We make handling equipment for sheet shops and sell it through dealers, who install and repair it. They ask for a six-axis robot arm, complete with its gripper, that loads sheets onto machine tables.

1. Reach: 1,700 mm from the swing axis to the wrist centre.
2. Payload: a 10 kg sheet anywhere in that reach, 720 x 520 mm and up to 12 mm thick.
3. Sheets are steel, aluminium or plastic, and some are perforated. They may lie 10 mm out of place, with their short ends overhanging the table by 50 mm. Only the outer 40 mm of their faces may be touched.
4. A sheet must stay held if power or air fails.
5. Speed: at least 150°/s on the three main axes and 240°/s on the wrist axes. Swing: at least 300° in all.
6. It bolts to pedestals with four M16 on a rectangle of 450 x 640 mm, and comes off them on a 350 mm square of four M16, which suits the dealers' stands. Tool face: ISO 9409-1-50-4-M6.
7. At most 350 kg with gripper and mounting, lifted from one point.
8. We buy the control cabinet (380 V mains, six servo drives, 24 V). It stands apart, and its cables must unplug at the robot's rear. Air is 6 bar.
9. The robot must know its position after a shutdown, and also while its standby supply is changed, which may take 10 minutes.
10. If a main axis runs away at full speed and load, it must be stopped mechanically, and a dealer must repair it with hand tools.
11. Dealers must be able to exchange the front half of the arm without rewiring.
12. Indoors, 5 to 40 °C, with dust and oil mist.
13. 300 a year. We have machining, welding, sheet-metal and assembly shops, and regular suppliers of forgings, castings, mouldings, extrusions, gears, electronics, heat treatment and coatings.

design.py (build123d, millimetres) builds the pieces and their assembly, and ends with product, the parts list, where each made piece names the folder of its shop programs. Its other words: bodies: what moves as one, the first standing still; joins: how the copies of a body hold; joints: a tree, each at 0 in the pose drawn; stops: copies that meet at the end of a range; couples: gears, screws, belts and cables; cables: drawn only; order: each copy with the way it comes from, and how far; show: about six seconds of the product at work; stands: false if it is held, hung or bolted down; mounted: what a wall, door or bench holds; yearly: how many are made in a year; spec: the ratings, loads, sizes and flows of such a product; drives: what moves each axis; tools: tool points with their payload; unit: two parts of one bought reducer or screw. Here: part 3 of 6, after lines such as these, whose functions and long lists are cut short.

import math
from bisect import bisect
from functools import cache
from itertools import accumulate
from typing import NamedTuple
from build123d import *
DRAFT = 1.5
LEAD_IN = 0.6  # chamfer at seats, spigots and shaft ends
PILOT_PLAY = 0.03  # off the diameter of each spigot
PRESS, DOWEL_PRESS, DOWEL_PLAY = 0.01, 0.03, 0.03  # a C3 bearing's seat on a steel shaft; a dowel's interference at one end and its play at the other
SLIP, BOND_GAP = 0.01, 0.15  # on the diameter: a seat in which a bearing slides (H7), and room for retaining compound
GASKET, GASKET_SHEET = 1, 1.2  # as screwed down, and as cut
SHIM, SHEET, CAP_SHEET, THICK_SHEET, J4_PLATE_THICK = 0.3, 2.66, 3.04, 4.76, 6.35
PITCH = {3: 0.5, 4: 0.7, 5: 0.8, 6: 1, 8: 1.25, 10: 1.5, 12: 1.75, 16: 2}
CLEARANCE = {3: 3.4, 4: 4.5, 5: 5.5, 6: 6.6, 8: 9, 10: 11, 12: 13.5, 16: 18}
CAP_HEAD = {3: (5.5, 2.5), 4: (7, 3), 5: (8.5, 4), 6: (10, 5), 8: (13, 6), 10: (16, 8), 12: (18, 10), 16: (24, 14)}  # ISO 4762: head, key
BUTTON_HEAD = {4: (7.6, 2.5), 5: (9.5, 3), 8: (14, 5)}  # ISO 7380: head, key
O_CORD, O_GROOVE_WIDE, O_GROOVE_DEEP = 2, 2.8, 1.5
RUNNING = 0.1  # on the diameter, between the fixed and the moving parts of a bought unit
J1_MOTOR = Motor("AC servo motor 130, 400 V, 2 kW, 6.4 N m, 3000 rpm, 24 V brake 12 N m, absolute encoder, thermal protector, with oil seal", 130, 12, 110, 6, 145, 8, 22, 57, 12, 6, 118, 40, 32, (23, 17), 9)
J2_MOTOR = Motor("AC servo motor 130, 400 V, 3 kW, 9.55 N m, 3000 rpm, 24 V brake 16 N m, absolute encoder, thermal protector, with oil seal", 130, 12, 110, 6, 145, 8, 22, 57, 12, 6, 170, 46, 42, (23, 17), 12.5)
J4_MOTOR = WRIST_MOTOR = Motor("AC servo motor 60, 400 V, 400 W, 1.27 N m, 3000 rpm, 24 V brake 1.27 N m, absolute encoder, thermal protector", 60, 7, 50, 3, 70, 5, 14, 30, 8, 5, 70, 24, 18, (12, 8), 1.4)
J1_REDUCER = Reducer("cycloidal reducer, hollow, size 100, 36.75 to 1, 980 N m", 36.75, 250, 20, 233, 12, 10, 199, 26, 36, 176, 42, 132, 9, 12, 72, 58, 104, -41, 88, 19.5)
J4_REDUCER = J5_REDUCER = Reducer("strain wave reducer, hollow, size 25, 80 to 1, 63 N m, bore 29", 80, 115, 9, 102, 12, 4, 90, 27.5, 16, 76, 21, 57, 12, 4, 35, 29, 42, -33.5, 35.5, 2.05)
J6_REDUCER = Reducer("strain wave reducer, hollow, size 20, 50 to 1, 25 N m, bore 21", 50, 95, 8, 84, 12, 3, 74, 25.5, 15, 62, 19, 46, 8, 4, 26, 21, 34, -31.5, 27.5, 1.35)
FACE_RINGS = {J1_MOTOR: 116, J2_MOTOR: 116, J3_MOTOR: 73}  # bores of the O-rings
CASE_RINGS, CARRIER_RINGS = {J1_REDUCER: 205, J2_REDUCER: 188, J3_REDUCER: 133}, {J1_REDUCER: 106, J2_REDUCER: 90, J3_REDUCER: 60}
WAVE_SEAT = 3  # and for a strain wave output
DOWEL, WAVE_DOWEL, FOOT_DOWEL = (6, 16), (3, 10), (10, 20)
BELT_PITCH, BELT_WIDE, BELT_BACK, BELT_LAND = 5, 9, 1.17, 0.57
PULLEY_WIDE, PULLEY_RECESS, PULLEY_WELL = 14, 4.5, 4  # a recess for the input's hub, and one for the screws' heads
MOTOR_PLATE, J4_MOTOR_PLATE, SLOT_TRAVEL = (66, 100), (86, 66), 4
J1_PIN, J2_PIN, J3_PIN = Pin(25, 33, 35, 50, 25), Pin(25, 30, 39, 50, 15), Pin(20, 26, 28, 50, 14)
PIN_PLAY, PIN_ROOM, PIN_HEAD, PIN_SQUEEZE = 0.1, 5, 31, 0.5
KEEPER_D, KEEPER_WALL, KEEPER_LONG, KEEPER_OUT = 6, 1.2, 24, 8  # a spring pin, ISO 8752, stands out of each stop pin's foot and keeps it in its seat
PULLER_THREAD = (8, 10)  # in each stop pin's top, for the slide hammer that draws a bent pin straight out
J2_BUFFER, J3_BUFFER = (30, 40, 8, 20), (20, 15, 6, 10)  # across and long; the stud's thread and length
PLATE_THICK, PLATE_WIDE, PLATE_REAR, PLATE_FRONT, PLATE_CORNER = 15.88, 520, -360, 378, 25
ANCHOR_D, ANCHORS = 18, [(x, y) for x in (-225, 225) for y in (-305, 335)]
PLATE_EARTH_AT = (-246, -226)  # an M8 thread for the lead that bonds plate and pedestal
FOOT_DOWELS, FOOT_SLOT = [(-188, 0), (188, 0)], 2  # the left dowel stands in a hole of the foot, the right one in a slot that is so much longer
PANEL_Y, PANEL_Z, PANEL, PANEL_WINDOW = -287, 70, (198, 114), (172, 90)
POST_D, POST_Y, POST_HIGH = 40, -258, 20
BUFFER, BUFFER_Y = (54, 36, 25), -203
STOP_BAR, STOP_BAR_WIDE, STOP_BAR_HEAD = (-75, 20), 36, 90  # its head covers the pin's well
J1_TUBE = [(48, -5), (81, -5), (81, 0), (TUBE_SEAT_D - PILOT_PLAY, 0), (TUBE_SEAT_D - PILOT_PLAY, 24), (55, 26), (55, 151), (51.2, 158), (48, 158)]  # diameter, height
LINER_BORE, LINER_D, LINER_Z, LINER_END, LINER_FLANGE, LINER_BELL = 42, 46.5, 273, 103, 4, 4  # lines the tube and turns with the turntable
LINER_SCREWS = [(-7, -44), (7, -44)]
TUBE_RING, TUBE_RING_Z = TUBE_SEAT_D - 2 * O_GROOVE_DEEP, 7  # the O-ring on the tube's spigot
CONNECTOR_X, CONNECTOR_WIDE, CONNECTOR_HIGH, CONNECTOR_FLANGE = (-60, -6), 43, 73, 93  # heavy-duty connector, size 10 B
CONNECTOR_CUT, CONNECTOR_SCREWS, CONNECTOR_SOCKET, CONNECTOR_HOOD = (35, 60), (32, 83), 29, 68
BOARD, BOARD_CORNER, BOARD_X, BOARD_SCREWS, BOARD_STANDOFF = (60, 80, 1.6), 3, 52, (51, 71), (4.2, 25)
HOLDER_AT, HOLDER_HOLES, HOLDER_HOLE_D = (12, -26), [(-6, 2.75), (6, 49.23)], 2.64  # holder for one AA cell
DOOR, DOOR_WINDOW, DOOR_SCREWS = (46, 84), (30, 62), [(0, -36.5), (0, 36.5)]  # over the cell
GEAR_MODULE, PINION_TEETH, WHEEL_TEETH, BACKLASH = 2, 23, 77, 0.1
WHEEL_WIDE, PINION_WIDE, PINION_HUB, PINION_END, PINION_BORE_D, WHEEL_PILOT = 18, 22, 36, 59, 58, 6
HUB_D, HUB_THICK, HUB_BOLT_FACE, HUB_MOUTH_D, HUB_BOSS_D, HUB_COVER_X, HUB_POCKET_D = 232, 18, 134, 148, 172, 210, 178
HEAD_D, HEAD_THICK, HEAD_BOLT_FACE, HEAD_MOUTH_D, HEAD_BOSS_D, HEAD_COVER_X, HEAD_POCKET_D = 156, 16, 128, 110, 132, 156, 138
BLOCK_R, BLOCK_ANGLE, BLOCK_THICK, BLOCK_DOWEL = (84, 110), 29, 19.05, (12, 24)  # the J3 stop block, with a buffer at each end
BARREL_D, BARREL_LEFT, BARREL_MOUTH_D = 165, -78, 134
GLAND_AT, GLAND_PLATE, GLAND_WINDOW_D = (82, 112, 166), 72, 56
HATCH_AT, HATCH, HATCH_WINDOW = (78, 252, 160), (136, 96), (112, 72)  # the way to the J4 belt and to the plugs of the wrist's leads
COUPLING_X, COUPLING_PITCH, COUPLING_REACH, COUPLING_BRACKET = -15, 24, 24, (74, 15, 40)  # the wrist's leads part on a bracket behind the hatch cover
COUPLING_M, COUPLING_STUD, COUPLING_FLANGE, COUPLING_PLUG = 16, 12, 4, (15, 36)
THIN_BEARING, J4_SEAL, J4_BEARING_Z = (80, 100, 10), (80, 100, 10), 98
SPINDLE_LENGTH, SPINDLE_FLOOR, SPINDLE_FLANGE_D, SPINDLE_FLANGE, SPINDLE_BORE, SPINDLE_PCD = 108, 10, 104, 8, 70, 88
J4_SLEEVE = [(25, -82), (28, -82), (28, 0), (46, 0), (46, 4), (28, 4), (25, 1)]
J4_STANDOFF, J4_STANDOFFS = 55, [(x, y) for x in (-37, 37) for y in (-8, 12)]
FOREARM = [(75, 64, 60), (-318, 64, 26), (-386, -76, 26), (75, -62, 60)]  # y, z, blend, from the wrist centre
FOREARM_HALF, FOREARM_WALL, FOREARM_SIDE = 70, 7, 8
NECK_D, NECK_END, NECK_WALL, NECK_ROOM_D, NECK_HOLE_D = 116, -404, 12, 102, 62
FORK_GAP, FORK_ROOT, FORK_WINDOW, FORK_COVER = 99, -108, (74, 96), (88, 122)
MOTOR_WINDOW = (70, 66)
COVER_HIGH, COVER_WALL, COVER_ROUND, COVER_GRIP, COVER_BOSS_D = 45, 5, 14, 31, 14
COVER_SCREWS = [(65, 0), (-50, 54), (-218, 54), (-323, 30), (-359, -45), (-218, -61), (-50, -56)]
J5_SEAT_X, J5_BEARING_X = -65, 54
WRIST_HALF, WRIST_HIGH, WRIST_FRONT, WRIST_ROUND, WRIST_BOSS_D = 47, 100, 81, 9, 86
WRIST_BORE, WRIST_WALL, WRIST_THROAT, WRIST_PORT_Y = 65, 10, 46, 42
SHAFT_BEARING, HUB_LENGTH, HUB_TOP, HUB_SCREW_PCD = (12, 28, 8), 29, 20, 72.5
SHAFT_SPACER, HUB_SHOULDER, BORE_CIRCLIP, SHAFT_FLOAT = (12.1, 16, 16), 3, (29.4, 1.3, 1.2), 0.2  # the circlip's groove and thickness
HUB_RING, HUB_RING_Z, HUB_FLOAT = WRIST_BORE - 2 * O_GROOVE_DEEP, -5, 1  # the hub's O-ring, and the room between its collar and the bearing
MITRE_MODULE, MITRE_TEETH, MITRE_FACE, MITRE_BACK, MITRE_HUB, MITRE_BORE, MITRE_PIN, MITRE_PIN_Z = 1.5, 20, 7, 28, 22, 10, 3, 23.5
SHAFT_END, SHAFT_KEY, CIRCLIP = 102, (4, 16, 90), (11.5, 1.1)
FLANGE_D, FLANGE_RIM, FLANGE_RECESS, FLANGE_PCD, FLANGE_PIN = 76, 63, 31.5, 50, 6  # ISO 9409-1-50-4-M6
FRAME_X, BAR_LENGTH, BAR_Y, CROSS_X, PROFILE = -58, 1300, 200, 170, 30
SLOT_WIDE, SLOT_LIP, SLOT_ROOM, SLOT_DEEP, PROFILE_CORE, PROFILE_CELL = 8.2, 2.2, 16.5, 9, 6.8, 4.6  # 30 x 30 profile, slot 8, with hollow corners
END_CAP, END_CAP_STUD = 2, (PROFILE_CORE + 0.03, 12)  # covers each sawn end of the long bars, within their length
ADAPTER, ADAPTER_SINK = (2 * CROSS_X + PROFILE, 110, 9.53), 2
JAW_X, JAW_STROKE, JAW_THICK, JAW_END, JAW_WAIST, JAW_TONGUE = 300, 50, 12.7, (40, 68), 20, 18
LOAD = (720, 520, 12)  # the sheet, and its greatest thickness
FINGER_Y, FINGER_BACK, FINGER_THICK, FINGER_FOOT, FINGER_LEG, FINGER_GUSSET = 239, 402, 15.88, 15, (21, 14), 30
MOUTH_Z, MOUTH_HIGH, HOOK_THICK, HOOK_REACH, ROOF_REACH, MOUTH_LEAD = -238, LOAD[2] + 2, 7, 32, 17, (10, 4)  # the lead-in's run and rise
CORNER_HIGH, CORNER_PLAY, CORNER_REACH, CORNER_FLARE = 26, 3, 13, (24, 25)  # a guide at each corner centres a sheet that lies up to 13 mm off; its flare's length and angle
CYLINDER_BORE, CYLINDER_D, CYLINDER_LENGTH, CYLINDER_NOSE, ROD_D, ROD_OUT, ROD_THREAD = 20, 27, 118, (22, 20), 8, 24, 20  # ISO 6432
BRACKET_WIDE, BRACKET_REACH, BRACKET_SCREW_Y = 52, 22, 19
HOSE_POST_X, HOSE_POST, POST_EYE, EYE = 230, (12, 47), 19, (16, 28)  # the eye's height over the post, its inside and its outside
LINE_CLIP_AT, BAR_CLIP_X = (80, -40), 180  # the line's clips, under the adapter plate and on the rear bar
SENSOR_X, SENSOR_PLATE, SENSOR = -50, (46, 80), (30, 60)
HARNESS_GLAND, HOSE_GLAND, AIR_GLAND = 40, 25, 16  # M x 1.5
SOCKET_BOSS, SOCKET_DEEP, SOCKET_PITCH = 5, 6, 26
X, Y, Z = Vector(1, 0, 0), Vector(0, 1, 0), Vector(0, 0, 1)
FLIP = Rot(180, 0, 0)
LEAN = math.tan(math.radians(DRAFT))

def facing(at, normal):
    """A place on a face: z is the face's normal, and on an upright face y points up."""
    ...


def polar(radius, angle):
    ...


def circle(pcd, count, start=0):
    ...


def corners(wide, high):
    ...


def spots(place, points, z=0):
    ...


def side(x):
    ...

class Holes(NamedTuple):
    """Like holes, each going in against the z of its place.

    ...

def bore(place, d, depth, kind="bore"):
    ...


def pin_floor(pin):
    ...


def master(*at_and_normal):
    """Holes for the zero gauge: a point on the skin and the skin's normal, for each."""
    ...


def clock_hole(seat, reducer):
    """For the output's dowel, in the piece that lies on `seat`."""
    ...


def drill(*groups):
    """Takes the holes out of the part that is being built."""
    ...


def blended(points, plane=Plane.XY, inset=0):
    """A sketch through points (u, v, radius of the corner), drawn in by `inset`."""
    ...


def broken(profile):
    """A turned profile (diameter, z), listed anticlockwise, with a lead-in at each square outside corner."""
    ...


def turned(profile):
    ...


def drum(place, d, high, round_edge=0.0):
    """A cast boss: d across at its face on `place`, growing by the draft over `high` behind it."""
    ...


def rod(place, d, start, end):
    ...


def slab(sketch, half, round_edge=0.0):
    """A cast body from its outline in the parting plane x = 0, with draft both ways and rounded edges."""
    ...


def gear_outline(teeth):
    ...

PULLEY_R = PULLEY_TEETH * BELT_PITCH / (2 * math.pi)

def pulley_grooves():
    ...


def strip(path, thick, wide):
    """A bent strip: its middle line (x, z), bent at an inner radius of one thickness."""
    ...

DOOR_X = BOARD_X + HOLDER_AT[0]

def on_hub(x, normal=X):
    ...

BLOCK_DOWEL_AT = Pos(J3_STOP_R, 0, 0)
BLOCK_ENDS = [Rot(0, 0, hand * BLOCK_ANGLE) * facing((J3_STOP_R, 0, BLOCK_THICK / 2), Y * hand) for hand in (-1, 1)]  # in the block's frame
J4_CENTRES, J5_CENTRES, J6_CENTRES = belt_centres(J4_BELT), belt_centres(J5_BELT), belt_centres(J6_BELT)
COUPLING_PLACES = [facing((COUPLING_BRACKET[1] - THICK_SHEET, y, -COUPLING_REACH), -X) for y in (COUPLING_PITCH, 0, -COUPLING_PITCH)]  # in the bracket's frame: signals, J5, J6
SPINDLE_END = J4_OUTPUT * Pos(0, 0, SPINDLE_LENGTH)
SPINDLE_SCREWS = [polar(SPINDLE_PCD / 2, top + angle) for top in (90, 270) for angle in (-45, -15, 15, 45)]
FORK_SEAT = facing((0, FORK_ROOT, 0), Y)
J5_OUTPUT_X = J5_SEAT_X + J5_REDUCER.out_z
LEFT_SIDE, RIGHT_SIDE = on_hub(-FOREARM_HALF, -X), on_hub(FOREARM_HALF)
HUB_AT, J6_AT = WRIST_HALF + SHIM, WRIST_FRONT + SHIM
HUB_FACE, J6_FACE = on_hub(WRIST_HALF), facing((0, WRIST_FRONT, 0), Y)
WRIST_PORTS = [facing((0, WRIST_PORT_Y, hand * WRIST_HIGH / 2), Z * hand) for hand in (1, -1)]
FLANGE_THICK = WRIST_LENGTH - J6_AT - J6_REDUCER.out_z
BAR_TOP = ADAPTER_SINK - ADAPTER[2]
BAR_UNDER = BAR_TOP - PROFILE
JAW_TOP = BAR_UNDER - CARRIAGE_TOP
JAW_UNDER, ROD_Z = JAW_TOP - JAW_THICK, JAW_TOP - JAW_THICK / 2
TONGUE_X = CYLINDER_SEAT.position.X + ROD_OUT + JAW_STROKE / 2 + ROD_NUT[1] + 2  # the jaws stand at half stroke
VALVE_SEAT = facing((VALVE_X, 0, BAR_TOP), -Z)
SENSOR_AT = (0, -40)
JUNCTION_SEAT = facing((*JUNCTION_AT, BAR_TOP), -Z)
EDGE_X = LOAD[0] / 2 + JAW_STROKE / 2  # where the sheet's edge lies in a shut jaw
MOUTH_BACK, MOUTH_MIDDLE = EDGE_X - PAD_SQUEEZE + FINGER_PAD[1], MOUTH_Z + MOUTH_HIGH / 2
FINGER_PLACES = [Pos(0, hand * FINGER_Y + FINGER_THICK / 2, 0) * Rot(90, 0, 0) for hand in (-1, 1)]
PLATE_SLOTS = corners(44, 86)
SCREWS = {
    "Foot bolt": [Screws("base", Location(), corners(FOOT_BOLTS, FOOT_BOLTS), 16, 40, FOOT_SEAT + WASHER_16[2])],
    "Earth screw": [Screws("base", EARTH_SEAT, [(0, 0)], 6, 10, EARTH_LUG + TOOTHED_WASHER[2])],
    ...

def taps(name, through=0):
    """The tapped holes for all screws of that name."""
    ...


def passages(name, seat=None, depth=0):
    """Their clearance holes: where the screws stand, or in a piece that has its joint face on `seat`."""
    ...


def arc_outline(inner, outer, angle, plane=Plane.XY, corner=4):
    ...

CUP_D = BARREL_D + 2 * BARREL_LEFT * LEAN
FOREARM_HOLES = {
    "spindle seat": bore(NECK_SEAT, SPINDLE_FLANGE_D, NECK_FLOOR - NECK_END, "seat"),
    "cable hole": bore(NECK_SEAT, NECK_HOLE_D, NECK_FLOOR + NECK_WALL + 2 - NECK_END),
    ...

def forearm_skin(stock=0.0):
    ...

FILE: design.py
@cache
def forearm_room():
    with BuildPart() as room:
        add(slab(blended(FOREARM, side(0), FOREARM_WALL), FOREARM_HALF - FOREARM_SIDE, 5))
        split(bisect_by=Plane(FORK_SEAT).offset(-FOREARM_SIDE), keep=Keep.BOTTOM)
        add(rod(SPINDLE_END, NECK_ROOM_D, NECK_WALL + 2, 100))
        add(rod(SPINDLE_END, NECK_HOLE_D - 6, -35, 20))
        with BuildSketch(Plane(FORK_SEAT)):
            RectangleRounded(*FORK_WINDOW, 6)
        extrude(amount=-2 * FOREARM_SIDE)
        with BuildSketch(Plane(FORK_SEAT)):
            Rectangle(FORK_GAP, 170)
        extrude(amount=200)
        with BuildSketch(side(0)):
            with Locations((-J5_CENTRES, 0), (-J6_CENTRES, 0)):
                RectangleRounded(*MOTOR_WINDOW, 4)
            Circle(J5_REDUCER.body / 2 - 3)
        extrude(amount=FOREARM_HALF + 20, both=True)
        add(rod(LEFT_SIDE, J5_REDUCER.od - 5, -J5_SEAT_X - J5_REDUCER.flange + 3 - FOREARM_HALF, 20))
        add(rod(RIGHT_SIDE, THIN_BEARING[1] - 12, -30, 20))
    return room.part


@cache
def make_forearm():
    with BuildPart() as forearm:
        add(forearm_skin())
        add(forearm_room(), mode=Mode.SUBTRACT)
        drill(*FOREARM_HOLES.values())
    return forearm.part


COVER_INSET = FOREARM_HALF * LEAN


def cover_holes(points):
    return {
        "screw wells": Holes(spots(Pos(0, 0, COVER_HIGH), points), 8, COVER_HIGH - COVER_GRIP, "bore"),
        "screw holes": Holes(spots(Pos(0, 0, COVER_GRIP), points), CLEARANCE[4], COVER_GRIP),
    }


def cover_skin(stock=0.0):
    """The right belt cover; the left one is its mirror image."""
    with BuildPart() as skin:
        extrude(blended(FOREARM, Plane.XY.offset(-stock), COVER_INSET), COVER_HIGH + stock, dir=Z, taper=DRAFT)
        fillet(skin.edges().group_by(Axis.Z)[-1], COVER_ROUND)
    return skin.part


def cover_room(stock=0.0):
    with BuildPart() as room:
        extrude(blended(FOREARM, Plane.XY.offset(-stock), COVER_INSET + COVER_WALL), COVER_HIGH - COVER_WALL + stock, dir=Z, taper=DRAFT)
        fillet(room.edges().group_by(Axis.Z)[-1], COVER_ROUND - COVER_WALL)
        with BuildSketch(Plane.XY.offset(-stock)):  # each boss runs square into the wall
            for point in COVER_SCREWS:
                SlotCenterPoint(blended(FOREARM).wire().closest_points(point)[0], point, COVER_BOSS_D - 2)
        extrude(amount=COVER_HIGH + stock, taper=-DRAFT, mode=Mode.SUBTRACT)
    return room.part


@cache
def make_right_cover():
    with BuildPart() as cover:
        add(cover_skin())
        add(cover_room(), mode=Mode.SUBTRACT)
        drill(*cover_holes(COVER_SCREWS).values())
    return cover.part


@cache
def make_left_cover():
    with BuildPart() as cover:
        mirror(make_right_cover(), about=Plane.YZ)
    return cover.part


WRIST_HOLES = {
    "output seat": bore(on_hub(-WRIST_HALF, -X), J5_REDUCER.out_d, WRIST_HALF + J5_OUTPUT_X, "seat"),
    "output holes": Holes(spots(on_hub(J5_OUTPUT_X) * Rot(0, 180, 0), SCREWS["J5 output screw"][0].points), CLEARANCE[4], WRIST_WALL),
    "clock hole": clock_hole(on_hub(J5_OUTPUT_X), J5_REDUCER),
    "hub seat": bore(HUB_FACE, WRIST_BORE, WRIST_HALF - J5_OUTPUT_X - WRIST_WALL, "seat"),
    "hub threads": taps("Wrist hub screw"),
    "reducer seat": bore(J6_FACE, J6_REDUCER.body, J6_REDUCER.rear + 1.5, "seat"),
    "case threads": taps("J6 case screw"),
    "grease ways": Holes(WRIST_PORTS, 9, (WRIST_HIGH - WRIST_THROAT) / 2 + 1),
    "ports": Holes(WRIST_PORTS, 10, 10, "tap", 1),
    "zero holes": master(((24, 12, WRIST_HIGH / 2), Z), ((0, WRIST_FRONT - 19, WRIST_HIGH / 2), Z)),
}


@cache
def wrist_skin(stock=0.0):
    half = WRIST_HIGH / 2
    with BuildPart() as skin:
        add(slab(blended([(-half, -half, half - 1), (WRIST_FRONT + 30, -half, 12), (WRIST_FRONT + 30, half, 12), (-half, half, half - 1)], side(0)), WRIST_HALF - 0.5, WRIST_ROUND))
        split(bisect_by=Plane(J6_FACE).offset(stock), keep=Keep.BOTTOM)
        add([drum(on_hub(hand * (WRIST_HALF + stock), X * hand), WRIST_BOSS_D, 8 + stock) for hand in (-1, 1)])
    return skin.part


def wrist_room():
    with BuildPart() as room:
        add(rod(on_hub(0), WRIST_BORE - 5, J5_OUTPUT_X + WRIST_WALL + 2.5, WRIST_HALF + 20))
        add(rod(J6_FACE, WRIST_THROAT, -WRIST_FRONT, 0))
        add(rod(J6_FACE, J6_REDUCER.body - 5, 1 - J6_REDUCER.rear, 25))
    return room.part


@cache
def make_wrist_body():
    with BuildPart() as wrist:
        add(wrist_skin())
        add(wrist_room(), mode=Mode.SUBTRACT)
        drill(*WRIST_HOLES.values())
    return wrist.part


# ================================================================ turned pieces
# Each has its profile (diameter, z) and a table of the holes that follow off the lathe.
def spun(profile, *holes):
    with BuildPart() as piece:
        revolve(turned(profile), Axis.Z)
        drill(*holes)
    return piece.part


TUBE_GROOVE, SPIGOT_D = (TUBE_RING_Z - O_GROOVE_WIDE / 2, TUBE_RING_Z + O_GROOVE_WIDE / 2), J1_TUBE[3][0]
TUBE_PROFILE = broken(J1_TUBE)
SPIGOT_END = TUBE_PROFILE.index(J1_TUBE[4])
TUBE_PROFILE[SPIGOT_END:SPIGOT_END] = [(SPIGOT_D, TUBE_GROOVE[0]), *[(TUBE_RING, z) for z in TUBE_GROOVE], (SPIGOT_D, TUBE_GROOVE[1])]
TUBE_HOLES = [passages("Cable tube screw", FLIP)]


def make_cable_tube():
    return spun(TUBE_PROFILE, *TUBE_HOLES)


def make_tube_liner():
    """Its bell mouth turns with the leads that lie over it."""
    mouth, rim, top, end = LINER_BORE / 2, LINER_BORE / 2 + LINER_BELL + 1, LINER_FLANGE + LINER_BELL, LINER_END - LINER_Z
    with BuildPart() as liner:
        revolve(blended([(mouth, end, 1), (LINER_D / 2, end, 1), (LINER_D / 2, 0, 0), (rim, 0, 0), (rim, top, 0.8), (mouth, top, LINER_BELL)], Plane.XZ), Axis.Z)
        with BuildSketch():
            with Locations((0, LINER_SCREWS[0][1] + 9)):
                RectangleRounded(26, 30, 5)
            Circle(rim - 1, mode=Mode.SUBTRACT)
            screw_holes("Liner screw")
        extrude(amount=LINER_FLANGE)
    return liner.part


POST_PROFILE = broken([(CLEARANCE[8], 0), (POST_D, 0), (POST_D, POST_HIGH), (CLEARANCE[8], POST_HIGH)])


def make_stop_post():
    return spun(POST_PROFILE)


def stud(m, length):
    """A threaded end below z = 0, with its chamfer and its relief."""
    root, relief = round(m - 1.5 * PITCH[m], 1), 2 * PITCH[m]
    return [(0, -length), (root, -length), (m, (m - root) / 2 - length), (m, -relief), (root, -relief), (root, 0)]


def pin_profile(pin):
    """Its casting's face lies on z = 0. The J1 pin has a head, which holds the buffer down."""
    d, floor, under = pin.d - PIN_PLAY, -pin.well - pin.seat, THICK_SHEET + BUFFER[2] - PIN_SQUEEZE
    top = [(d, under), (PIN_HEAD, under), (PIN_HEAD, pin.proud)] if pin == J1_PIN else [(d, pin.proud)]
    return broken([(0, floor), (d, floor), *top, (0, pin.proud)])


def pin_holes(pin):
    """For the spring pin in its foot, and for the puller in its top."""
    return bore(pin_floor(pin) * FLIP, KEEPER_D, KEEPER_LONG - KEEPER_OUT, "blind"), Holes([Pos(0, 0, pin.proud)], *PULLER_THREAD, "tap")


def stop_pin(pin):
    return spun(pin_profile(pin), *pin_holes(pin))


def make_j1_stop_pin():
    return stop_pin(J1_PIN)


def make_j2_stop_pin():
    return stop_pin(J2_PIN)


def make_stop_pin():
    return stop_pin(J3_PIN)


WHEEL_D, PINION_D = GEAR_MODULE * (WHEEL_TEETH + 2), GEAR_MODULE * (PINION_TEETH + 2)
WHEEL_PROFILE = broken([(J1_REDUCER.shaft, 0), (WHEEL_D, 0), (WHEEL_D, WHEEL_WIDE), (J1_REDUCER.shaft, WHEEL_WIDE)])
WHEEL_HOLES = [passages("Centre gear screw", Location())]
PINION_START = PINION_END - PINION_WIDE
PINION_PROFILE = broken([(J1_MOTOR.shaft, J1_MOTOR.shoulder), (PINION_HUB, J1_MOTOR.shoulder), (PINION_HUB, PINION_START), (PINION_D, PINION_START), (PINION_D, PINION_END), (J1_MOTOR.shaft, PINION_END)])


def key_top(shaft, key):
    """From the axis to the back of a DIN 6885 key."""
    return (shaft + key - 1) / 2


def keyway(shaft, key, start, end):
    return Pos(0, -key / 2, start) * Solid.make_box(key_top(shaft, key) + 0.3, key, end - start)


def make_centre_gear():
    with BuildPart() as gear:
        add(spun(WHEEL_PROFILE, *WHEEL_HOLES))
        extrude(gear_outline(WHEEL_TEETH), WHEEL_WIDE, dir=Z, mode=Mode.INTERSECT)
    return gear.part


def make_pinion():
    with BuildPart() as pinion:
        add(spun(PINION_PROFILE))
        extrude(gear_outline(PINION_TEETH), PINION_END, dir=Z, mode=Mode.INTERSECT)
        add(keyway(J1_MOTOR.shaft, J1_MOTOR.key, 0, PINION_END), mode=Mode.SUBTRACT)
    return pinion.part


# Spindle and wrist hub slide into their thin bearings by hand and are bonded there with retaining compound, so no force passes through the balls.
# Each bearing's seat is bored in line with its reducer's. The hub's wider bond takes up the 0.05 by which the wrist body's two seats may be out of line.
SPINDLE_D, SLEEVE_OD = THIN_BEARING[0] - PILOT_PLAY, J4_SLEEVE[1][0]
SPINDLE_PROFILE = broken([
    (SLEEVE_OD + 0.2, 0), (J4_REDUCER.out_d, 0), (J4_REDUCER.out_d, -WAVE_SEAT), (THIN_BEARING[0] - 0.6, -WAVE_SEAT),
    (THIN_BEARING[0] - 0.6, J4_BEARING_Z - J4_REDUCER.out_z - 5), (SPINDLE_D, J4_BEARING_Z - J4_REDUCER.out_z - 3.5),
    (SPINDLE_D, SPINDLE_LENGTH - SPINDLE_FLANGE), (SPINDLE_FLANGE_D - PILOT_PLAY, SPINDLE_LENGTH - SPINDLE_FLANGE),
    (SPINDLE_FLANGE_D - PILOT_PLAY, SPINDLE_LENGTH), (SPINDLE_BORE, SPINDLE_LENGTH), (SPINDLE_BORE, SPINDLE_FLOOR), (SLEEVE_OD + 0.2, SPINDLE_FLOOR),
])
SPINDLE_HOLES = [
    Holes(spots(FLIP, SCREWS["J4 output screw"][0].points), CLEARANCE[4], SPINDLE_FLOOR),
    Holes(spots(FLIP, SCREWS["Sleeve screw"][0].points), 3, SPINDLE_FLOOR, "tap through"),
    Holes(spots(Pos(0, 0, SPINDLE_LENGTH), SPINDLE_SCREWS), 6, SPINDLE_FLANGE, "tap through"),
    clock_hole(Location(), J4_REDUCER),
]


def make_j4_spindle():
    return spun(SPINDLE_PROFILE, *SPINDLE_HOLES)


SLEEVE_PROFILE = broken(J4_SLEEVE)
SLEEVE_HOLES = [passages("Sleeve screw", Location())]


def make_j4_sleeve():
    return spun(SLEEVE_PROFILE, *SLEEVE_HOLES)


PULLEY_TOP = PULLEY_WIDE - PULLEY_RECESS
PULLEY_D = round(2 * (PULLEY_R - BELT_LAND), 2)
PULLEY_PROFILE = broken([
    (J4_REDUCER.bore, 0), (J4_REDUCER.hub, 0), (J4_REDUCER.hub, -PULLEY_RECESS), (PULLEY_D, -PULLEY_RECESS), (PULLEY_D, PULLEY_TOP),
    (J4_REDUCER.hub + 2, PULLEY_TOP), (J4_REDUCER.hub + 2, PULLEY_TOP - PULLEY_WELL), (J4_REDUCER.bore, PULLEY_TOP - PULLEY_WELL),
])
PULLEY_HOLES = passages("J4 pulley screw", Location())


def make_j4_pulley():
    """The same pulley drives J5."""
    with BuildPart() as pulley:
        add(spun(PULLEY_PROFILE, PULLEY_HOLES))
        extrude(pulley_grooves(), PULLEY_WIDE, both=True, mode=Mode.SUBTRACT)
    return pulley.part


HUB_PILOT, HUB_COLLAR = 10, J5_BEARING_X + THIN_BEARING[2] + HUB_FLOAT - HUB_AT
HUB_PILOT_D, HUB_SEAT_D, HUB_GROOVE = WRIST_BORE - PILOT_PLAY, SHAFT_BEARING[1] + SLIP, (HUB_RING_Z - O_GROOVE_WIDE / 2, HUB_RING_Z + O_GROOVE_WIDE / 2)
HUB_JOURNAL, HUB_FLOOR = THIN_BEARING[0] - BOND_GAP, HUB_LENGTH - HUB_SHOULDER
# The bevel shaft's two bearings are pressed on by their inner rings, with a spacer between, and the whole slides into the hub's one bore.
# The gear's thrust holds it against the shoulder, and a circlip keeps it from coming out.
SHAFT_BEARING_Z = (HUB_FLOOR - 2 * SHAFT_BEARING[2] - SHAFT_SPACER[2], HUB_FLOOR - SHAFT_BEARING[2])
CIRCLIP_GROOVE = (SHAFT_BEARING_Z[0] - SHAFT_FLOAT - BORE_CIRCLIP[1], SHAFT_BEARING_Z[0] - SHAFT_FLOAT)
HUB_BORE_PROFILE = broken([
    (HUB_SEAT_D, -HUB_PILOT), (HUB_PILOT_D, -HUB_PILOT), (HUB_PILOT_D, 0), (HUB_JOURNAL, 0), (HUB_JOURNAL, HUB_COLLAR),
    (THIN_BEARING[0] + 6, HUB_COLLAR), (THIN_BEARING[0] + 6, HUB_TOP), (44, HUB_TOP), (44, HUB_LENGTH), (23, HUB_LENGTH), (23, HUB_FLOOR), (HUB_SEAT_D, HUB_FLOOR),
])
WRIST_HUB_PROFILE = [*HUB_BORE_PROFILE, (HUB_SEAT_D, CIRCLIP_GROOVE[1]), *[(BORE_CIRCLIP[0], z) for z in CIRCLIP_GROOVE[::-1]], (HUB_SEAT_D, CIRCLIP_GROOVE[0])]
HUB_PILOT_END = WRIST_HUB_PROFILE.index((HUB_PILOT_D, 0))
WRIST_HUB_PROFILE[HUB_PILOT_END:HUB_PILOT_END] = [(HUB_PILOT_D, HUB_GROOVE[0]), *[(HUB_RING, z) for z in HUB_GROOVE], (HUB_PILOT_D, HUB_GROOVE[1])]
WRIST_HUB_HOLES = [passages("Wrist hub screw", Pos(0, 0, -SHIM), HUB_TOP)]


def make_wrist_hub():
    return spun(WRIST_HUB_PROFILE, *WRIST_HUB_HOLES)


GEAR_NOSE, COLLAR_D, CLIP_Z = 11.5, 16, HUB_AT + HUB_FLOOR  # along each mitre gear's axis, from the wrist centre
BEVEL_SHAFT_PROFILE = broken([
    (0, GEAR_NOSE), (MITRE_BORE - PILOT_PLAY, GEAR_NOSE), (MITRE_BORE - PILOT_PLAY, MITRE_BACK), (COLLAR_D, MITRE_BACK), (COLLAR_D, HUB_AT + SHAFT_BEARING_Z[0]),
    (SHAFT_BEARING[0] + PRESS, HUB_AT + SHAFT_BEARING_Z[0]), (SHAFT_BEARING[0] + PRESS, CLIP_Z), (CIRCLIP[0], CLIP_Z), (CIRCLIP[0], CLIP_Z + CIRCLIP[1]),
    (SHAFT_BEARING[0] - PILOT_PLAY, CLIP_Z + CIRCLIP[1]), (SHAFT_BEARING[0] - PILOT_PLAY, SHAFT_END), (0, SHAFT_END),
])
KEY_SEAT = facing((key_top(SHAFT_BEARING[0], SHAFT_KEY[0]) - SHAFT_KEY[0], 0, SHAFT_KEY[2]), X)


def cross_hole(z, across, d=MITRE_PIN):
    return Holes([facing((across / 2, 0, z), X)], d, across)


def make_bevel_shaft():
    with BuildPart() as shaft:
        add(spun(BEVEL_SHAFT_PROFILE, cross_hole(MITRE_PIN_Z, MITRE_BORE)))
        with BuildSketch(Plane(KEY_SEAT)):
            SlotOverall(SHAFT_KEY[1], SHAFT_KEY[0], rotation=90)
        extrude(amount=SHAFT_KEY[0], mode=Mode.SUBTRACT)
    return shaft.part


STUB_AT, STUB_FLANGE = J6_AT + J6_REDUCER.hub_z, SCREWS["J6 shaft screw"][0].grip
STUB_PROFILE = broken([
    (0, -3), (J6_REDUCER.bore - PILOT_PLAY, -3), (J6_REDUCER.bore - PILOT_PLAY, 0), (J6_REDUCER.hub, 0), (J6_REDUCER.hub, STUB_FLANGE), (COLLAR_D, STUB_FLANGE),
    (COLLAR_D, STUB_AT - MITRE_BACK), (MITRE_BORE - PILOT_PLAY, STUB_AT - MITRE_BACK), (MITRE_BORE - PILOT_PLAY, STUB_AT - GEAR_NOSE), (0, STUB_AT - GEAR_NOSE),
])
STUB_HOLES = [passages("J6 shaft screw", Location()), cross_hole(STUB_AT - MITRE_PIN_Z, MITRE_BORE)]


def make_j6_input_shaft():
    return spun(STUB_PROFILE, *STUB_HOLES)


FLANGE_PROFILE = broken([
    (0, 6), (FLANGE_RECESS, 6), (FLANGE_RECESS, 0), (FLANGE_RIM - PILOT_PLAY, 0), (FLANGE_RIM - PILOT_PLAY, 6), (FLANGE_D, 6),
    (FLANGE_D, FLANGE_THICK + WAVE_SEAT), (J6_REDUCER.out_d, FLANGE_THICK + WAVE_SEAT), (J6_REDUCER.out_d, FLANGE_THICK), (0, FLANGE_THICK),
])
FLANGE_PIN_AT = Pos(FLANGE_PCD / 2, 0, 0)
FLANGE_HOLES = [  # ISO 9409-1-50-4-M6
    taps("Adapter screw"),
    Holes([FLANGE_PIN_AT * FLIP], FLANGE_PIN, DOWEL[1] / 2 + 1, "ream"),
    Holes(spots(FLIP, SCREWS["Flange screw"][0].points), 8, FLANGE_THICK - SCREWS["Flange screw"][0].grip, "bore"),
    passages("Flange screw"),
]
FLANGE_ZERO_HOLES = [clock_hole(SCREWS["Flange screw"][0].seat, J6_REDUCER), master(((0, FLANGE_D / 2, 11.5), Y))]


def make_tool_flange():
    return spun(FLANGE_PROFILE, *FLANGE_HOLES, *FLANGE_ZERO_HOLES)


POST_STUD, EYE_STUD = 7, 8
HOSE_POST_PROFILE = stud(5, POST_STUD) + broken([(0, 0), (HOSE_POST[0], 0), HOSE_POST, (0, HOSE_POST[1])])[1:-1] + [(d, HOSE_POST[1] - z) for d, z in stud(6, EYE_STUD)[::-1]]
HOSE_POST_HOLES = [cross_hole(HOSE_POST[1] / 2, HOSE_POST[0], 4)]  # for a tommy bar


def make_hose_post():
    return spun(HOSE_POST_PROFILE, *HOSE_POST_HOLES)


# ================================================================ pieces cut from sheet, and the moulded buffers
def pierce(points, d):
    """Takes round holes out of the sketch that is being drawn."""
    with Locations(points):
        add(Face(Wire.make_circle(d / 2)), mode=Mode.SUBTRACT)


def screw_holes(*names):
    for name in names:
        pierce(SCREWS[name][0].points, CLEARANCE[SCREWS[name][0].m])


def tapped(points, m, thick):
    return Holes(spots(Pos(0, 0, thick), points), m, thick, "tap through")


GASKET_PLANE = Plane.XY.offset((GASKET - GASKET_SHEET) / 2)  # each gasket is drawn as cut, into both faces that squeeze it
PLATE_THREADS = tapped(SCREWS["Foot bolt"][0].points, 16, PLATE_THICK)
PLATE_EARTH_THREAD = tapped([PLATE_EARTH_AT], 8, PLATE_THICK)
PLATE_DOWEL_HOLES = Holes(spots(Pos(0, 0, PLATE_THICK), FOOT_DOWELS), FOOT_DOWEL[0] - DOWEL_PRESS, FOOT_DOWEL[1] / 2, "ream")


def make_mounting_plate():
    with BuildPart() as plate:
        with BuildSketch():
            with Locations((0, (PLATE_REAR + PLATE_FRONT) / 2)):
                RectangleRounded(PLATE_WIDE, PLATE_FRONT - PLATE_REAR, PLATE_CORNER)
            pierce(ANCHORS, ANCHOR_D)
        extrude(amount=PLATE_THICK)
        drill(PLATE_THREADS, PLATE_EARTH_THREAD, PLATE_DOWEL_HOLES)
    return plate.part


STANDOFF_POINTS = [(BOARD_X + x, y) for x, y in corners(*BOARD_SCREWS)]
PANEL_HOLES = [
    tapped([(at + x, y) for at in CONNECTOR_X for x, y in corners(*CONNECTOR_SCREWS)] + [(DOOR_X + x, y) for x, y in DOOR_SCREWS], 4, THICK_SHEET),
    Holes(spots(Pos(0, 0, THICK_SHEET), STANDOFF_POINTS), BOARD_STANDOFF[0], THICK_SHEET),
]


def make_connector_plate():
    with BuildPart() as plate:
        with BuildSketch():
            RectangleRounded(*PANEL, 7)
            screw_holes("Connector plate screw")
            with Locations([(x, 0) for x in CONNECTOR_X]):
                RectangleRounded(*CONNECTOR_CUT, 2, mode=Mode.SUBTRACT)
            with Locations((DOOR_X, 0)):
                RectangleRounded(*DOOR_WINDOW, 6, mode=Mode.SUBTRACT)
        extrude(amount=THICK_SHEET)
        drill(*PANEL_HOLES)
    return plate.part


def make_connector_gasket():
    with BuildPart() as gasket:
        with BuildSketch(GASKET_PLANE):
            RectangleRounded(*PANEL, 7)
            RectangleRounded(*PANEL_WINDOW, 6, mode=Mode.SUBTRACT)
            screw_holes("Connector plate screw")
        extrude(amount=GASKET_SHEET)
    return gasket.part


def make_battery_door():
    with BuildPart() as door:
        with BuildSketch():
            RectangleRounded(*DOOR, 6)
            screw_holes("Battery door screw")
        extrude(amount=SHEET)
    return door.part


def make_battery_door_gasket():
    with BuildPart() as gasket:
        with BuildSketch(GASKET_PLANE):
            RectangleRounded(*DOOR, 6)
            RectangleRounded(*DOOR_WINDOW, 6, mode=Mode.SUBTRACT)
            screw_holes("Battery door screw")
        extrude(amount=GASKET_SHEET)
    return gasket.part


def make_battery_board():
    with BuildPart() as board:
        with BuildSketch():
            RectangleRounded(*BOARD[:2], BOARD_CORNER)
            pierce(corners(*BOARD_SCREWS), 3.2)
            pierce([Vector(HOLDER_AT) + Vector(at) for at in HOLDER_HOLES], HOLDER_HOLE_D)
        extrude(amount=BOARD[2])
    return board.part


def make_stop_bar():
    with BuildPart() as bar:
        with BuildSketch():
            with Locations((sum(STOP_BAR) / 2, 0)):
                RectangleRounded(STOP_BAR[1] - STOP_BAR[0], STOP_BAR_WIDE, 8)
            RectangleRounded(2 * STOP_BAR[1], STOP_BAR_HEAD, 5)
            Circle(J1_PIN.d / 2 + 0.3, mode=Mode.SUBTRACT)
            pierce([(POST_Y - BUFFER_Y, 0)], CLEARANCE[8])
        extrude(amount=THICK_SHEET)
    return bar.part


def make_buffer():
    with BuildPart() as buffer:
        with BuildSketch():
            RectangleRounded(*BUFFER[:2], 3)
        extrude(amount=BUFFER[2], taper=1)
        drill(Holes([FLIP], J1_PIN.d - PIN_SQUEEZE, BUFFER[2]))
    return buffer.part


BLOCK_HOLES = [
    passages("Stop block screw", Location()),
    Holes([BLOCK_DOWEL_AT * FLIP], BLOCK_DOWEL[0] - DOWEL_PRESS, BLOCK_DOWEL[1] / 2, "ream"),
    Holes(BLOCK_ENDS, J3_BUFFER[2], J3_BUFFER[3] + 1.5, "tap"),
]


def make_stop_block():
    with BuildPart() as block:
        with BuildSketch():
            add(arc_outline(*BLOCK_R, BLOCK_ANGLE, corner=2))
        extrude(amount=BLOCK_THICK)
        drill(*BLOCK_HOLES)
    return block.part


def round_cover(d, screws):
    with BuildPart() as cover:
        with BuildSketch():
            Circle(d / 2)
            screw_holes(screws)
        extrude(amount=SHEET)
    return cover.part


def make_hub_cover():
    return round_cover(HUB_BOSS_D, "Hub cover screw")


def make_head_cover():
    return round_cover(HEAD_BOSS_D, "Head cover screw")


def make_j3_cover_gasket():
    with BuildPart() as gasket:
        with BuildSketch(GASKET_PLANE):
            Circle(int(CUP_D) / 2)
            Circle(BARREL_MOUTH_D / 2, mode=Mode.SUBTRACT)
            screw_holes("J3 cover screw")
        extrude(amount=GASKET_SHEET)
    return gasket.part

def make_gland_plate():
    with BuildPart() as plate:
        with BuildSketch():
            RectangleRounded(GLAND_PLATE, GLAND_PLATE, 8)
            Circle(HARNESS_GLAND / 2 + 0.15, mode=Mode.SUBTRACT)
            screw_holes("Gland plate screw")
        extrude(amount=SHEET)
    return plate.part


def make_gland_gasket():
    with BuildPart() as gasket:
        with BuildSketch(GASKET_PLANE):
            RectangleRounded(GLAND_PLATE, GLAND_PLATE, 8)
            Circle(GLAND_WINDOW_D / 2, mode=Mode.SUBTRACT)
            screw_holes("Gland plate screw")
        extrude(amount=GASKET_SHEET)
    return gasket.part


def make_hatch_cover():
    with BuildPart() as cover:
        with BuildSketch():
            RectangleRounded(*HATCH, 7)
            screw_holes("Hatch screw")
            pierce([(COUPLING_X - y, x) for x, y in SCREWS["Coupling bracket screw"][0].points], CLEARANCE[4])
        extrude(amount=SHEET)
    return cover.part


COUPLING_PATH = [(-12, -THICK_SHEET / 2), (COUPLING_BRACKET[1] - THICK_SHEET / 2, -THICK_SHEET / 2), (COUPLING_BRACKET[1] - THICK_SHEET / 2, -COUPLING_BRACKET[2])]
COUPLING_HOLES = [Holes(spots(Location(), SCREWS["Coupling bracket screw"][0].points), 4, THICK_SHEET, "tap through"), Holes(COUPLING_PLACES, COUPLING_M, THICK_SHEET, "tap through", 1.5)]


def make_coupling_bracket():
    with BuildPart() as bracket:
        add(strip(COUPLING_PATH, THICK_SHEET, COUPLING_BRACKET[0]))
        drill(*COUPLING_HOLES)
    return bracket.part


def shim(inner, outer, screws):
    with BuildPart() as ring:
        with BuildSketch():
            Circle(outer / 2)
            Circle(inner / 2, mode=Mode.SUBTRACT)
            screw_holes(screws)
        extrude(amount=SHIM)
    return ring.part


def make_hub_shim():
    return shim(WRIST_BORE + 0.5, THIN_BEARING[0] - 0.5, "Wrist hub screw")


def make_j6_shim():
    return shim(J6_REDUCER.body + 0.5, J6_REDUCER.od - 2, "J6 case screw")


def make_hatch_gasket():
    with BuildPart() as gasket:
        with BuildSketch(GASKET_PLANE):
            RectangleRounded(*HATCH, 7)
            RectangleRounded(*HATCH_WINDOW, 8, mode=Mode.SUBTRACT)
            screw_holes("Hatch screw")
        extrude(amount=GASKET_SHEET)
    return gasket.part


def motor_threads(thick):
    return tapped(circle(WRIST_MOTOR.pcd, 4, 45), WRIST_MOTOR.screw, thick)


def motor_plate(size, thick, slots, slot_angle):
    """The slots let the motor slide, to tension its belt."""
    with BuildPart() as plate:
        with BuildSketch():
            RectangleRounded(*size, 4)
            Circle(WRIST_MOTOR.pilot / 2 + 0.15, mode=Mode.SUBTRACT)
            with Locations(slots):
                SlotCenterToCenter(SLOT_TRAVEL, CLEARANCE[5], rotation=slot_angle, mode=Mode.SUBTRACT)
        extrude(amount=thick)
        drill(motor_threads(thick))
    return plate.part


def make_j4_motor_plate():
    return motor_plate(J4_MOTOR_PLATE, J4_PLATE_THICK, J4_STANDOFFS, 90)


def make_wrist_motor_plate():
    return motor_plate(MOTOR_PLATE, THICK_SHEET, PLATE_SLOTS, 0)


def make_side_gasket():
    with BuildSketch() as window:
        add(blended(FOREARM, inset=COVER_INSET + COVER_WALL + 1))
        pierce(COVER_SCREWS, COVER_BOSS_D - 2)
    with BuildPart() as gasket:
        with BuildSketch(GASKET_PLANE):
            add(blended(FOREARM, inset=COVER_INSET))
            add(window.sketch, mode=Mode.SUBTRACT)
            pierce(COVER_SCREWS, CLEARANCE[4])
        extrude(amount=GASKET_SHEET)
    return gasket.part


def make_fork_cover():
    with BuildPart() as cover:
        with BuildSketch():
            RectangleRounded(*FORK_COVER, 5)
            screw_holes("Fork cover screw")
        extrude(amount=SHEET)
    return cover.part


def make_fork_gasket():
    with BuildPart() as gasket:
        with BuildSketch(GASKET_PLANE):
            RectangleRounded(*FORK_COVER, 5)
            RectangleRounded(*FORK_WINDOW, 6, mode=Mode.SUBTRACT)
            screw_holes("Fork cover screw")
        extrude(amount=GASKET_SHEET)
    return gasket.part


# ================================================================ the gripper's pieces
ADAPTER_HOLES = {  # the plate lies as in the tool's frame
    "flange seat": bore(Pos(0, 0, ADAPTER_SINK), FLANGE_RIM, ADAPTER_SINK, "seat"),
    "flange holes": Holes(spots(Location(), SCREWS["Adapter screw"][0].points), CLEARANCE[6], -BAR_TOP),
    "frame holes": passages("Frame screw"),
    "pin hole": Holes([FLANGE_PIN_AT], FLANGE_PIN - DOWEL_PRESS, -BAR_TOP + 1, "ream"),
    "valve threads": Holes([place * FLIP for place in spots(VALVE_SEAT, SCREWS["Valve screw"][0].points, -ADAPTER[2])], 3, ADAPTER[2], "tap through"),
    "box threads": Holes([place * FLIP for place in spots(JUNCTION_SEAT, SCREWS["Box screw"][0].points, -ADAPTER[2])], 3, ADAPTER[2], "tap through"),
    "clip thread": Holes([Pos(*LINE_CLIP_AT, ADAPTER_SINK)], 6, ADAPTER[2], "tap through"),
}


def make_adapter_plate():
    with BuildPart() as plate:
        with BuildSketch(Plane.XY.offset(BAR_TOP)):
            with Locations((FRAME_X, 0)):
                RectangleRounded(*ADAPTER[:2], 6)
        extrude(amount=ADAPTER[2])
        drill(*ADAPTER_HOLES.values())
    return plate.part


def profile_outline():
    """The corners of the 30 x 30 profile, round its four slots."""
    half, lip, floor = PROFILE / 2, PROFILE / 2 - SLOT_LIP, PROFILE / 2 - SLOT_DEEP
    slot = [(half, SLOT_WIDE / 2), (lip, SLOT_WIDE / 2), (lip, SLOT_ROOM / 2), (floor + 4, SLOT_ROOM / 2), (floor, SLOT_ROOM / 2 - 4)]
    quarter = [(half - 1, -half), (half, 1 - half), *[(u, -v) for u, v in slot], *slot[::-1]]
    return [tuple(Vector(p).rotate(Axis.Z, 90 * k))[:2] for k in range(4) for p in quarter]


def profile_cells():
    """The corners of the cell in each of the profile's corners."""
    pitch = (PROFILE + SLOT_ROOM) / 2
    return [[(x + u, y + v) for u, v in corners(PROFILE_CELL, PROFILE_CELL)] for x, y in corners(pitch, pitch)]


def frame_bar(length, *holes):
    with BuildPart() as bar:
        with BuildSketch(side(-length / 2)):
            Polygon(*profile_outline(), align=None)
            Circle(PROFILE_CORE / 2, mode=Mode.SUBTRACT)
            for cell in profile_cells():
                Polygon(*cell, align=None, mode=Mode.SUBTRACT)
        extrude(amount=length)
        drill(*holes)
    return bar.part


SAWN_LENGTH, CROSS_LENGTH = BAR_LENGTH - 2 * END_CAP, 2 * BAR_Y - PROFILE
BAR_SCREW_SEATS = [facing((x, PROFILE / 2, 0), Y) for x in (-CROSS_X, CROSS_X)]
LONG_BAR_HOLES = [Holes(BAR_SCREW_SEATS, BUTTON_HEAD[8][0] + 0.5, SLOT_DEEP, "bore"), Holes(BAR_SCREW_SEATS, CLEARANCE[8], PROFILE)]  # the heads bear on the core
CROSS_BAR_THREADS = Holes([on_hub(hand * CROSS_LENGTH / 2, X * hand) for hand in (-1, 1)], 8, 18, "tap through")


def make_long_bar():
    return frame_bar(SAWN_LENGTH, *LONG_BAR_HOLES)


def make_cross_bar():
    return frame_bar(CROSS_LENGTH, CROSS_BAR_THREADS)


JAW_HOLES = [passages("Carriage screw"), passages("Finger screw")]
ROD_HOLE = Holes([facing((TONGUE_X, 0, ROD_Z), -X)], ROD_D, ROD_THREAD - 3, "tap")


def make_jaw_bar():
    half = FINGER_Y + FINGER_THICK / 2
    with BuildPart() as jaw:
        with BuildSketch(Plane.XY.offset(JAW_UNDER)) as outline:
            with Locations((JAW_X, 0)):
                Rectangle(JAW_WAIST, 2 * half)
                Rectangle(JAW_X - TONGUE_X, JAW_TONGUE, align=(Align.MAX, Align.CENTER))
                with GridLocations(0, 2 * half - JAW_END[1], 1, 2):
                    Rectangle(*JAW_END)
            fillet(outline.vertices(), 2)
        extrude(amount=JAW_THICK)
        drill(*JAW_HOLES, ROD_HOLE)
    return jaw.part


def finger_outline():
    """In the jaw's x and z: the foot on the jaw bar, the knee with its gusset, the leg, and the mouth."""
    heel, step, top, roof, sole = JAW_X - JAW_END[0] / 2, JAW_X + JAW_END[0] / 2 + 0.5, JAW_TOP + FINGER_FOOT, MOUTH_Z + MOUTH_HIGH, MOUTH_Z - HOOK_THICK
    (run, rise), knee, hook, lip = MOUTH_LEAD, FINGER_BACK - FINGER_LEG[0], EDGE_X - HOOK_REACH, EDGE_X - ROOF_REACH
    return blended([
        (heel, top, 3), (heel, JAW_TOP, 0), (step, JAW_TOP, 0.5), (step, JAW_UNDER, 2), (knee - FINGER_GUSSET, JAW_UNDER, 12), (knee, JAW_UNDER - FINGER_GUSSET, 12),
        (FINGER_BACK - FINGER_LEG[1], roof + 20, 12), (lip - run, roof + rise + 4, 1.5), (lip - run, roof + rise, 1.5), (lip, roof, 5), (MOUTH_BACK, roof, 0.5),
        (MOUTH_BACK, MOUTH_Z, 0.5), (hook + run, MOUTH_Z, 5), (hook, MOUTH_Z - rise, 1.5), (hook, sole, 1.5), (FINGER_BACK, sole, 1), (FINGER_BACK, JAW_TOP + 6, 8), (step + 8, top, 20),
    ])


FINGER_HOLES = [holes._replace(at=[FINGER_PLACES[0].inverse() * place for place in holes.at[:2]]) for holes in (taps("Finger screw", FINGER_FOOT), taps("Corner guide screw"))]


def make_finger():
    with BuildPart() as finger:
        extrude(finger_outline(), FINGER_THICK, dir=Z)
        drill(*FINGER_HOLES)
    return finger.part


CORNER_WALL, CORNER_END = LOAD[1] / 2 + CORNER_PLAY + SHEET / 2 - FINGER_Y, EDGE_X - CORNER_REACH - FINGER_BACK
CORNER_PATH = [(-FINGER_THICK / 2, SHEET / 2), (CORNER_WALL, SHEET / 2), (CORNER_WALL, CORNER_END), tuple(Vector(CORNER_WALL, CORNER_END) + Vector(polar(CORNER_FLARE[0], CORNER_FLARE[1] - 90)))[:2]]
CORNER_HOLES = passages("Corner guide screw", Location())


def make_corner_guide():
    with BuildPart() as guide:
        add(strip(CORNER_PATH, SHEET, CORNER_HIGH))
        drill(CORNER_HOLES)
    return guide.part


CYLINDER_DROP = BAR_UNDER - ROD_Z
BRACKET_PATH = [(-PROFILE / 2 + 4, -CAP_SHEET / 2), (BRACKET_REACH - CAP_SHEET / 2, -CAP_SHEET / 2), (BRACKET_REACH - CAP_SHEET / 2, -CYLINDER_DROP - 18)]
BRACKET_HOLES = [  # the nose has room to find the jaw's line before its nut is tightened
    Holes(spots(Location(), [(0, -BRACKET_SCREW_Y), (0, BRACKET_SCREW_Y)]), CLEARANCE[5], CAP_SHEET), Holes([facing((BRACKET_REACH, 0, -CYLINDER_DROP), X)], CYLINDER_NOSE[0] + 1, CAP_SHEET),
]


def make_cylinder_bracket():
    with BuildPart() as bracket:
        add(strip(BRACKET_PATH, CAP_SHEET, BRACKET_WIDE))
        drill(*BRACKET_HOLES)
    return bracket.part


def make_sensor_plate():
    with BuildPart() as plate:
        with BuildSketch():
            with Locations((0, (PROFILE - SENSOR_PLATE[1]) / 2)):
                RectangleRounded(*SENSOR_PLATE, 5)
            pierce([SENSOR_AT], SENSOR[0] + 0.5)
            screw_holes("Sensor plate screw")
        extrude(amount=CAP_SHEET)
    return plate.part


# ================================================================ bought drives
def tube(inner, outer, start, end):
    return Solid.revolve(turned([(inner, start), (outer, start), (outer, end), (inner, end)]), 360, Axis.Z)


def prism(across, start, end):
    """A hexagon, by its size across flats."""
    return Solid.extrude(Face(Wire.make_polygon([(x, y, start) for x, y in circle(across / math.cos(math.pi / 6), 6)])), Z * (end - start))


def ring_groove(bore_d, z, way):
    return tube(bore_d - O_GROOVE_WIDE + O_CORD, bore_d + O_GROOVE_WIDE + O_CORD, *sorted((z, z + way * O_GROOVE_DEEP)))


def motor_outline(motor, z):
    """The frame's square, notched at the corners for the flange's screws."""
    notch = motor.pcd / math.sqrt(8) - CAP_HEAD[motor.screw][0] / 2 - 1
    with BuildSketch(Plane.XY.offset(z)) as sketch:
        Rectangle(motor.square, motor.square)
        with GridLocations(2 * notch + motor.square, 2 * notch + motor.square, 2, 2):
            RectangleRounded(motor.square, motor.square, CAP_HEAD[motor.screw][0] / 2 + 1, mode=Mode.SUBTRACT)
        fillet(sketch.vertices().filter_by(lambda v: max(abs(v.X), abs(v.Y)) > motor.square / 2 - 0.01), motor.square / 40)
    return sketch.sketch


def apart(motor):
    """The large motors have their sockets on the side, one on the brake and one on the encoder."""
    return motor in (J1_MOTOR, J2_MOTOR)


def sockets(motor):
    """Power, then encoder. A plug's cable leaves along the x of its place."""
    brake_end = motor.stator + motor.brake
    if apart(motor):
        heights = (motor.square / 2, brake_end - motor.brake / 2), (0.4 * motor.square, brake_end + motor.encoder / 2)
        places = [facing((0, y + SOCKET_BOSS, -z), Y) * Rot(0, 0, turn) for (y, z), turn in zip(heights, (90, 180))]
    else:
        places = [Pos(x, 0, -brake_end - motor.encoder) * FLIP * Rot(0, 0, -90) for x in (-SOCKET_PITCH / 2, SOCKET_PITCH / 2)]
    return [Holes([place], d, SOCKET_DEEP + 1, "tap through", 1) for place, d in zip(places, motor.sockets)]


def add_socket(socket):
    add(rod(socket.at[0], socket.d + 5, -SOCKET_DEEP - 3, 0))
    drill(socket)


def make_stator(motor):
    journal, gap = motor.shaft + 3 + RUNNING, 0.55 * motor.square + 1
    with BuildPart() as stator:
        extrude(motor_outline(motor, -motor.stator), motor.stator, dir=Z)
        with BuildSketch(Plane.XY.offset(-motor.flange - 10)):
            with PolarLocations(motor.square / 2, 4):
                with GridLocations(0, motor.square / 10, 1, 5):
                    Rectangle(motor.square / 30, motor.square / 30)
        extrude(amount=motor.flange + 20 - motor.stator, mode=Mode.SUBTRACT)
        with BuildSketch():
            RectangleRounded(motor.square, motor.square, motor.square / 14)
            pierce(circle(motor.pcd, 4, 45), CLEARANCE[motor.screw])
        extrude(amount=-motor.flange)
        revolve(turned(broken([(0, -3), (motor.pilot - PILOT_PLAY, -3), (motor.pilot - PILOT_PLAY, motor.pilot_length), (0, motor.pilot_length)])), Axis.Z)
        add([rod(Location(), journal, -motor.stator, motor.pilot_length), rod(Location(), gap, 7 - motor.stator, -motor.flange - 3)], mode=Mode.SUBTRACT)
    return stator.part


def shaft_thread(motor):
    return Holes([Pos(0, 0, motor.shaft_length)], 6, 16, "tap")


def make_rotor(motor):
    journal, core, disc = motor.shaft + 3, 0.55 * motor.square, -motor.stator - motor.brake / 2
    end, key_length = -motor.stator - motor.brake, motor.shaft_length - motor.shoulder - 5
    with BuildPart() as rotor:
        revolve(turned([
            (0, end - 6), (core / 2, end - 6), (core / 2, end - 4), (journal, end - 4),  # code disc
            (journal, disc - 2), (core, disc - 2), (core, disc + 2), (journal, disc + 2),  # brake disc
            (journal, 7.1 - motor.stator), (core, 7.1 - motor.stator), (core, -motor.flange - 3.1), (journal, -motor.flange - 3.1),
            (journal, motor.shoulder), (motor.shaft, motor.shoulder), (motor.shaft, motor.shaft_length - LEAD_IN), (motor.shaft - 2 * LEAD_IN, motor.shaft_length), (0, motor.shaft_length),
        ]), Axis.Z)
        with BuildSketch(Plane(facing((key_top(motor.shaft, motor.key), 0, (motor.shoulder + motor.shaft_length) / 2), X))):
            SlotOverall(key_length, motor.key, rotation=90)
        extrude(amount=-motor.key)
        if motor in FACE_RINGS:
            drill(shaft_thread(motor))
    return rotor.part


def make_brake(motor):
    end, disc = -motor.stator - motor.brake, -motor.stator - motor.brake / 2
    with BuildPart() as brake:
        extrude(motor_outline(motor, end), motor.brake, dir=Z)
        chamfer(brake.edges().group_by(Axis.Z)[0] + brake.edges().group_by(Axis.Z)[-1], 0.8)
        add([rod(Location(), motor.shaft + 4, end, 0), rod(Location(), 0.55 * motor.square + 2, disc - 2.2, disc + 2.2)], mode=Mode.SUBTRACT)
        if apart(motor):
            add_socket(sockets(motor)[0])
    return brake.part


def make_encoder(motor):
    start = -motor.stator - motor.brake
    with BuildPart() as encoder:
        with BuildSketch(Plane.XY.offset(start)):
            RectangleRounded(0.8 * motor.square, 0.8 * motor.square, motor.square / 5)
        extrude(amount=-motor.encoder)
        fillet(encoder.edges().group_by(Axis.Z)[0], motor.square / 20)
        add(rod(Location(), 0.4 * motor.square, start - 9, start), mode=Mode.SUBTRACT)
        for socket in sockets(motor)[apart(motor) :]:
            add_socket(socket)
    return encoder.part


def plug_outlet(d):
    return Pos(1.5 * d, 0, 0.8 * d)


def make_plug(d):
    """An angled plug with its coupling nut."""
    with BuildPart() as plug:
        add([rod(Location(), d, -SOCKET_DEEP, 0.8 * d), rod(Location(), d + 4, 0, 0.25 * d)])
        add(rod(facing(plug_outlet(d).position, X), d - 1, -1.5 * d, 0))
        with Locations((0, 0, 0.8 * d)):
            Sphere(d / 2 + 0.5)
    return plug.part


COUPLING_THREAD = Holes([Pos(0, 0, SOCKET_DEEP)], 12, SOCKET_DEEP, "tap through", 1)


def make_lead_socket():
    """A bulkhead socket; the mating face looks to +z."""
    with BuildPart() as socket:
        add([rod(Location(), COUPLING_M, -COUPLING_STUD, 0), prism(COUPLING_M + 3, 0, COUPLING_FLANGE), rod(Location(), COUPLING_THREAD.d, 0, COUPLING_FLANGE + SOCKET_DEEP)])
    return socket.part


def make_lead_plug():
    """A straight plug, slim enough to pass the J4 sleeve beside the other leads."""
    (d, length), thread = COUPLING_PLUG, COUPLING_THREAD.d
    return spun([(thread, 0), (d, 0), (d, length / 3), (d - 1.5, length / 3), (d - 1.5, length), (0, length), (0, SOCKET_DEEP + 0.5), (thread, SOCKET_DEEP + 0.5)])


def race(reducer):
    """The output bearing's race: its diameter and the z of its two sides."""
    return reducer.out_d + 5, 3, reducer.front - 4


def cup_d(reducer):
    """The outside of the flexspline, or of the cycloidal discs."""
    return reducer.out_d - 4


def output_threads(reducer):
    return Holes(spots(Pos(0, 0, reducer.out_z), circle(reducer.out_pcd, reducer.out_holes, 180 / reducer.out_holes)), reducer.out_screw, 2 * reducer.out_screw + (reducer in CASE_RINGS) * 3, "tap through")


def input_threads(reducer):
    m = 6 if reducer in CASE_RINGS else 3
    return Holes(spots(Pos(0, 0, reducer.hub_z) * FLIP, circle(reducer.hub_pcd, 6)), m, 14 if reducer in CASE_RINGS else 5.2, "tap through")
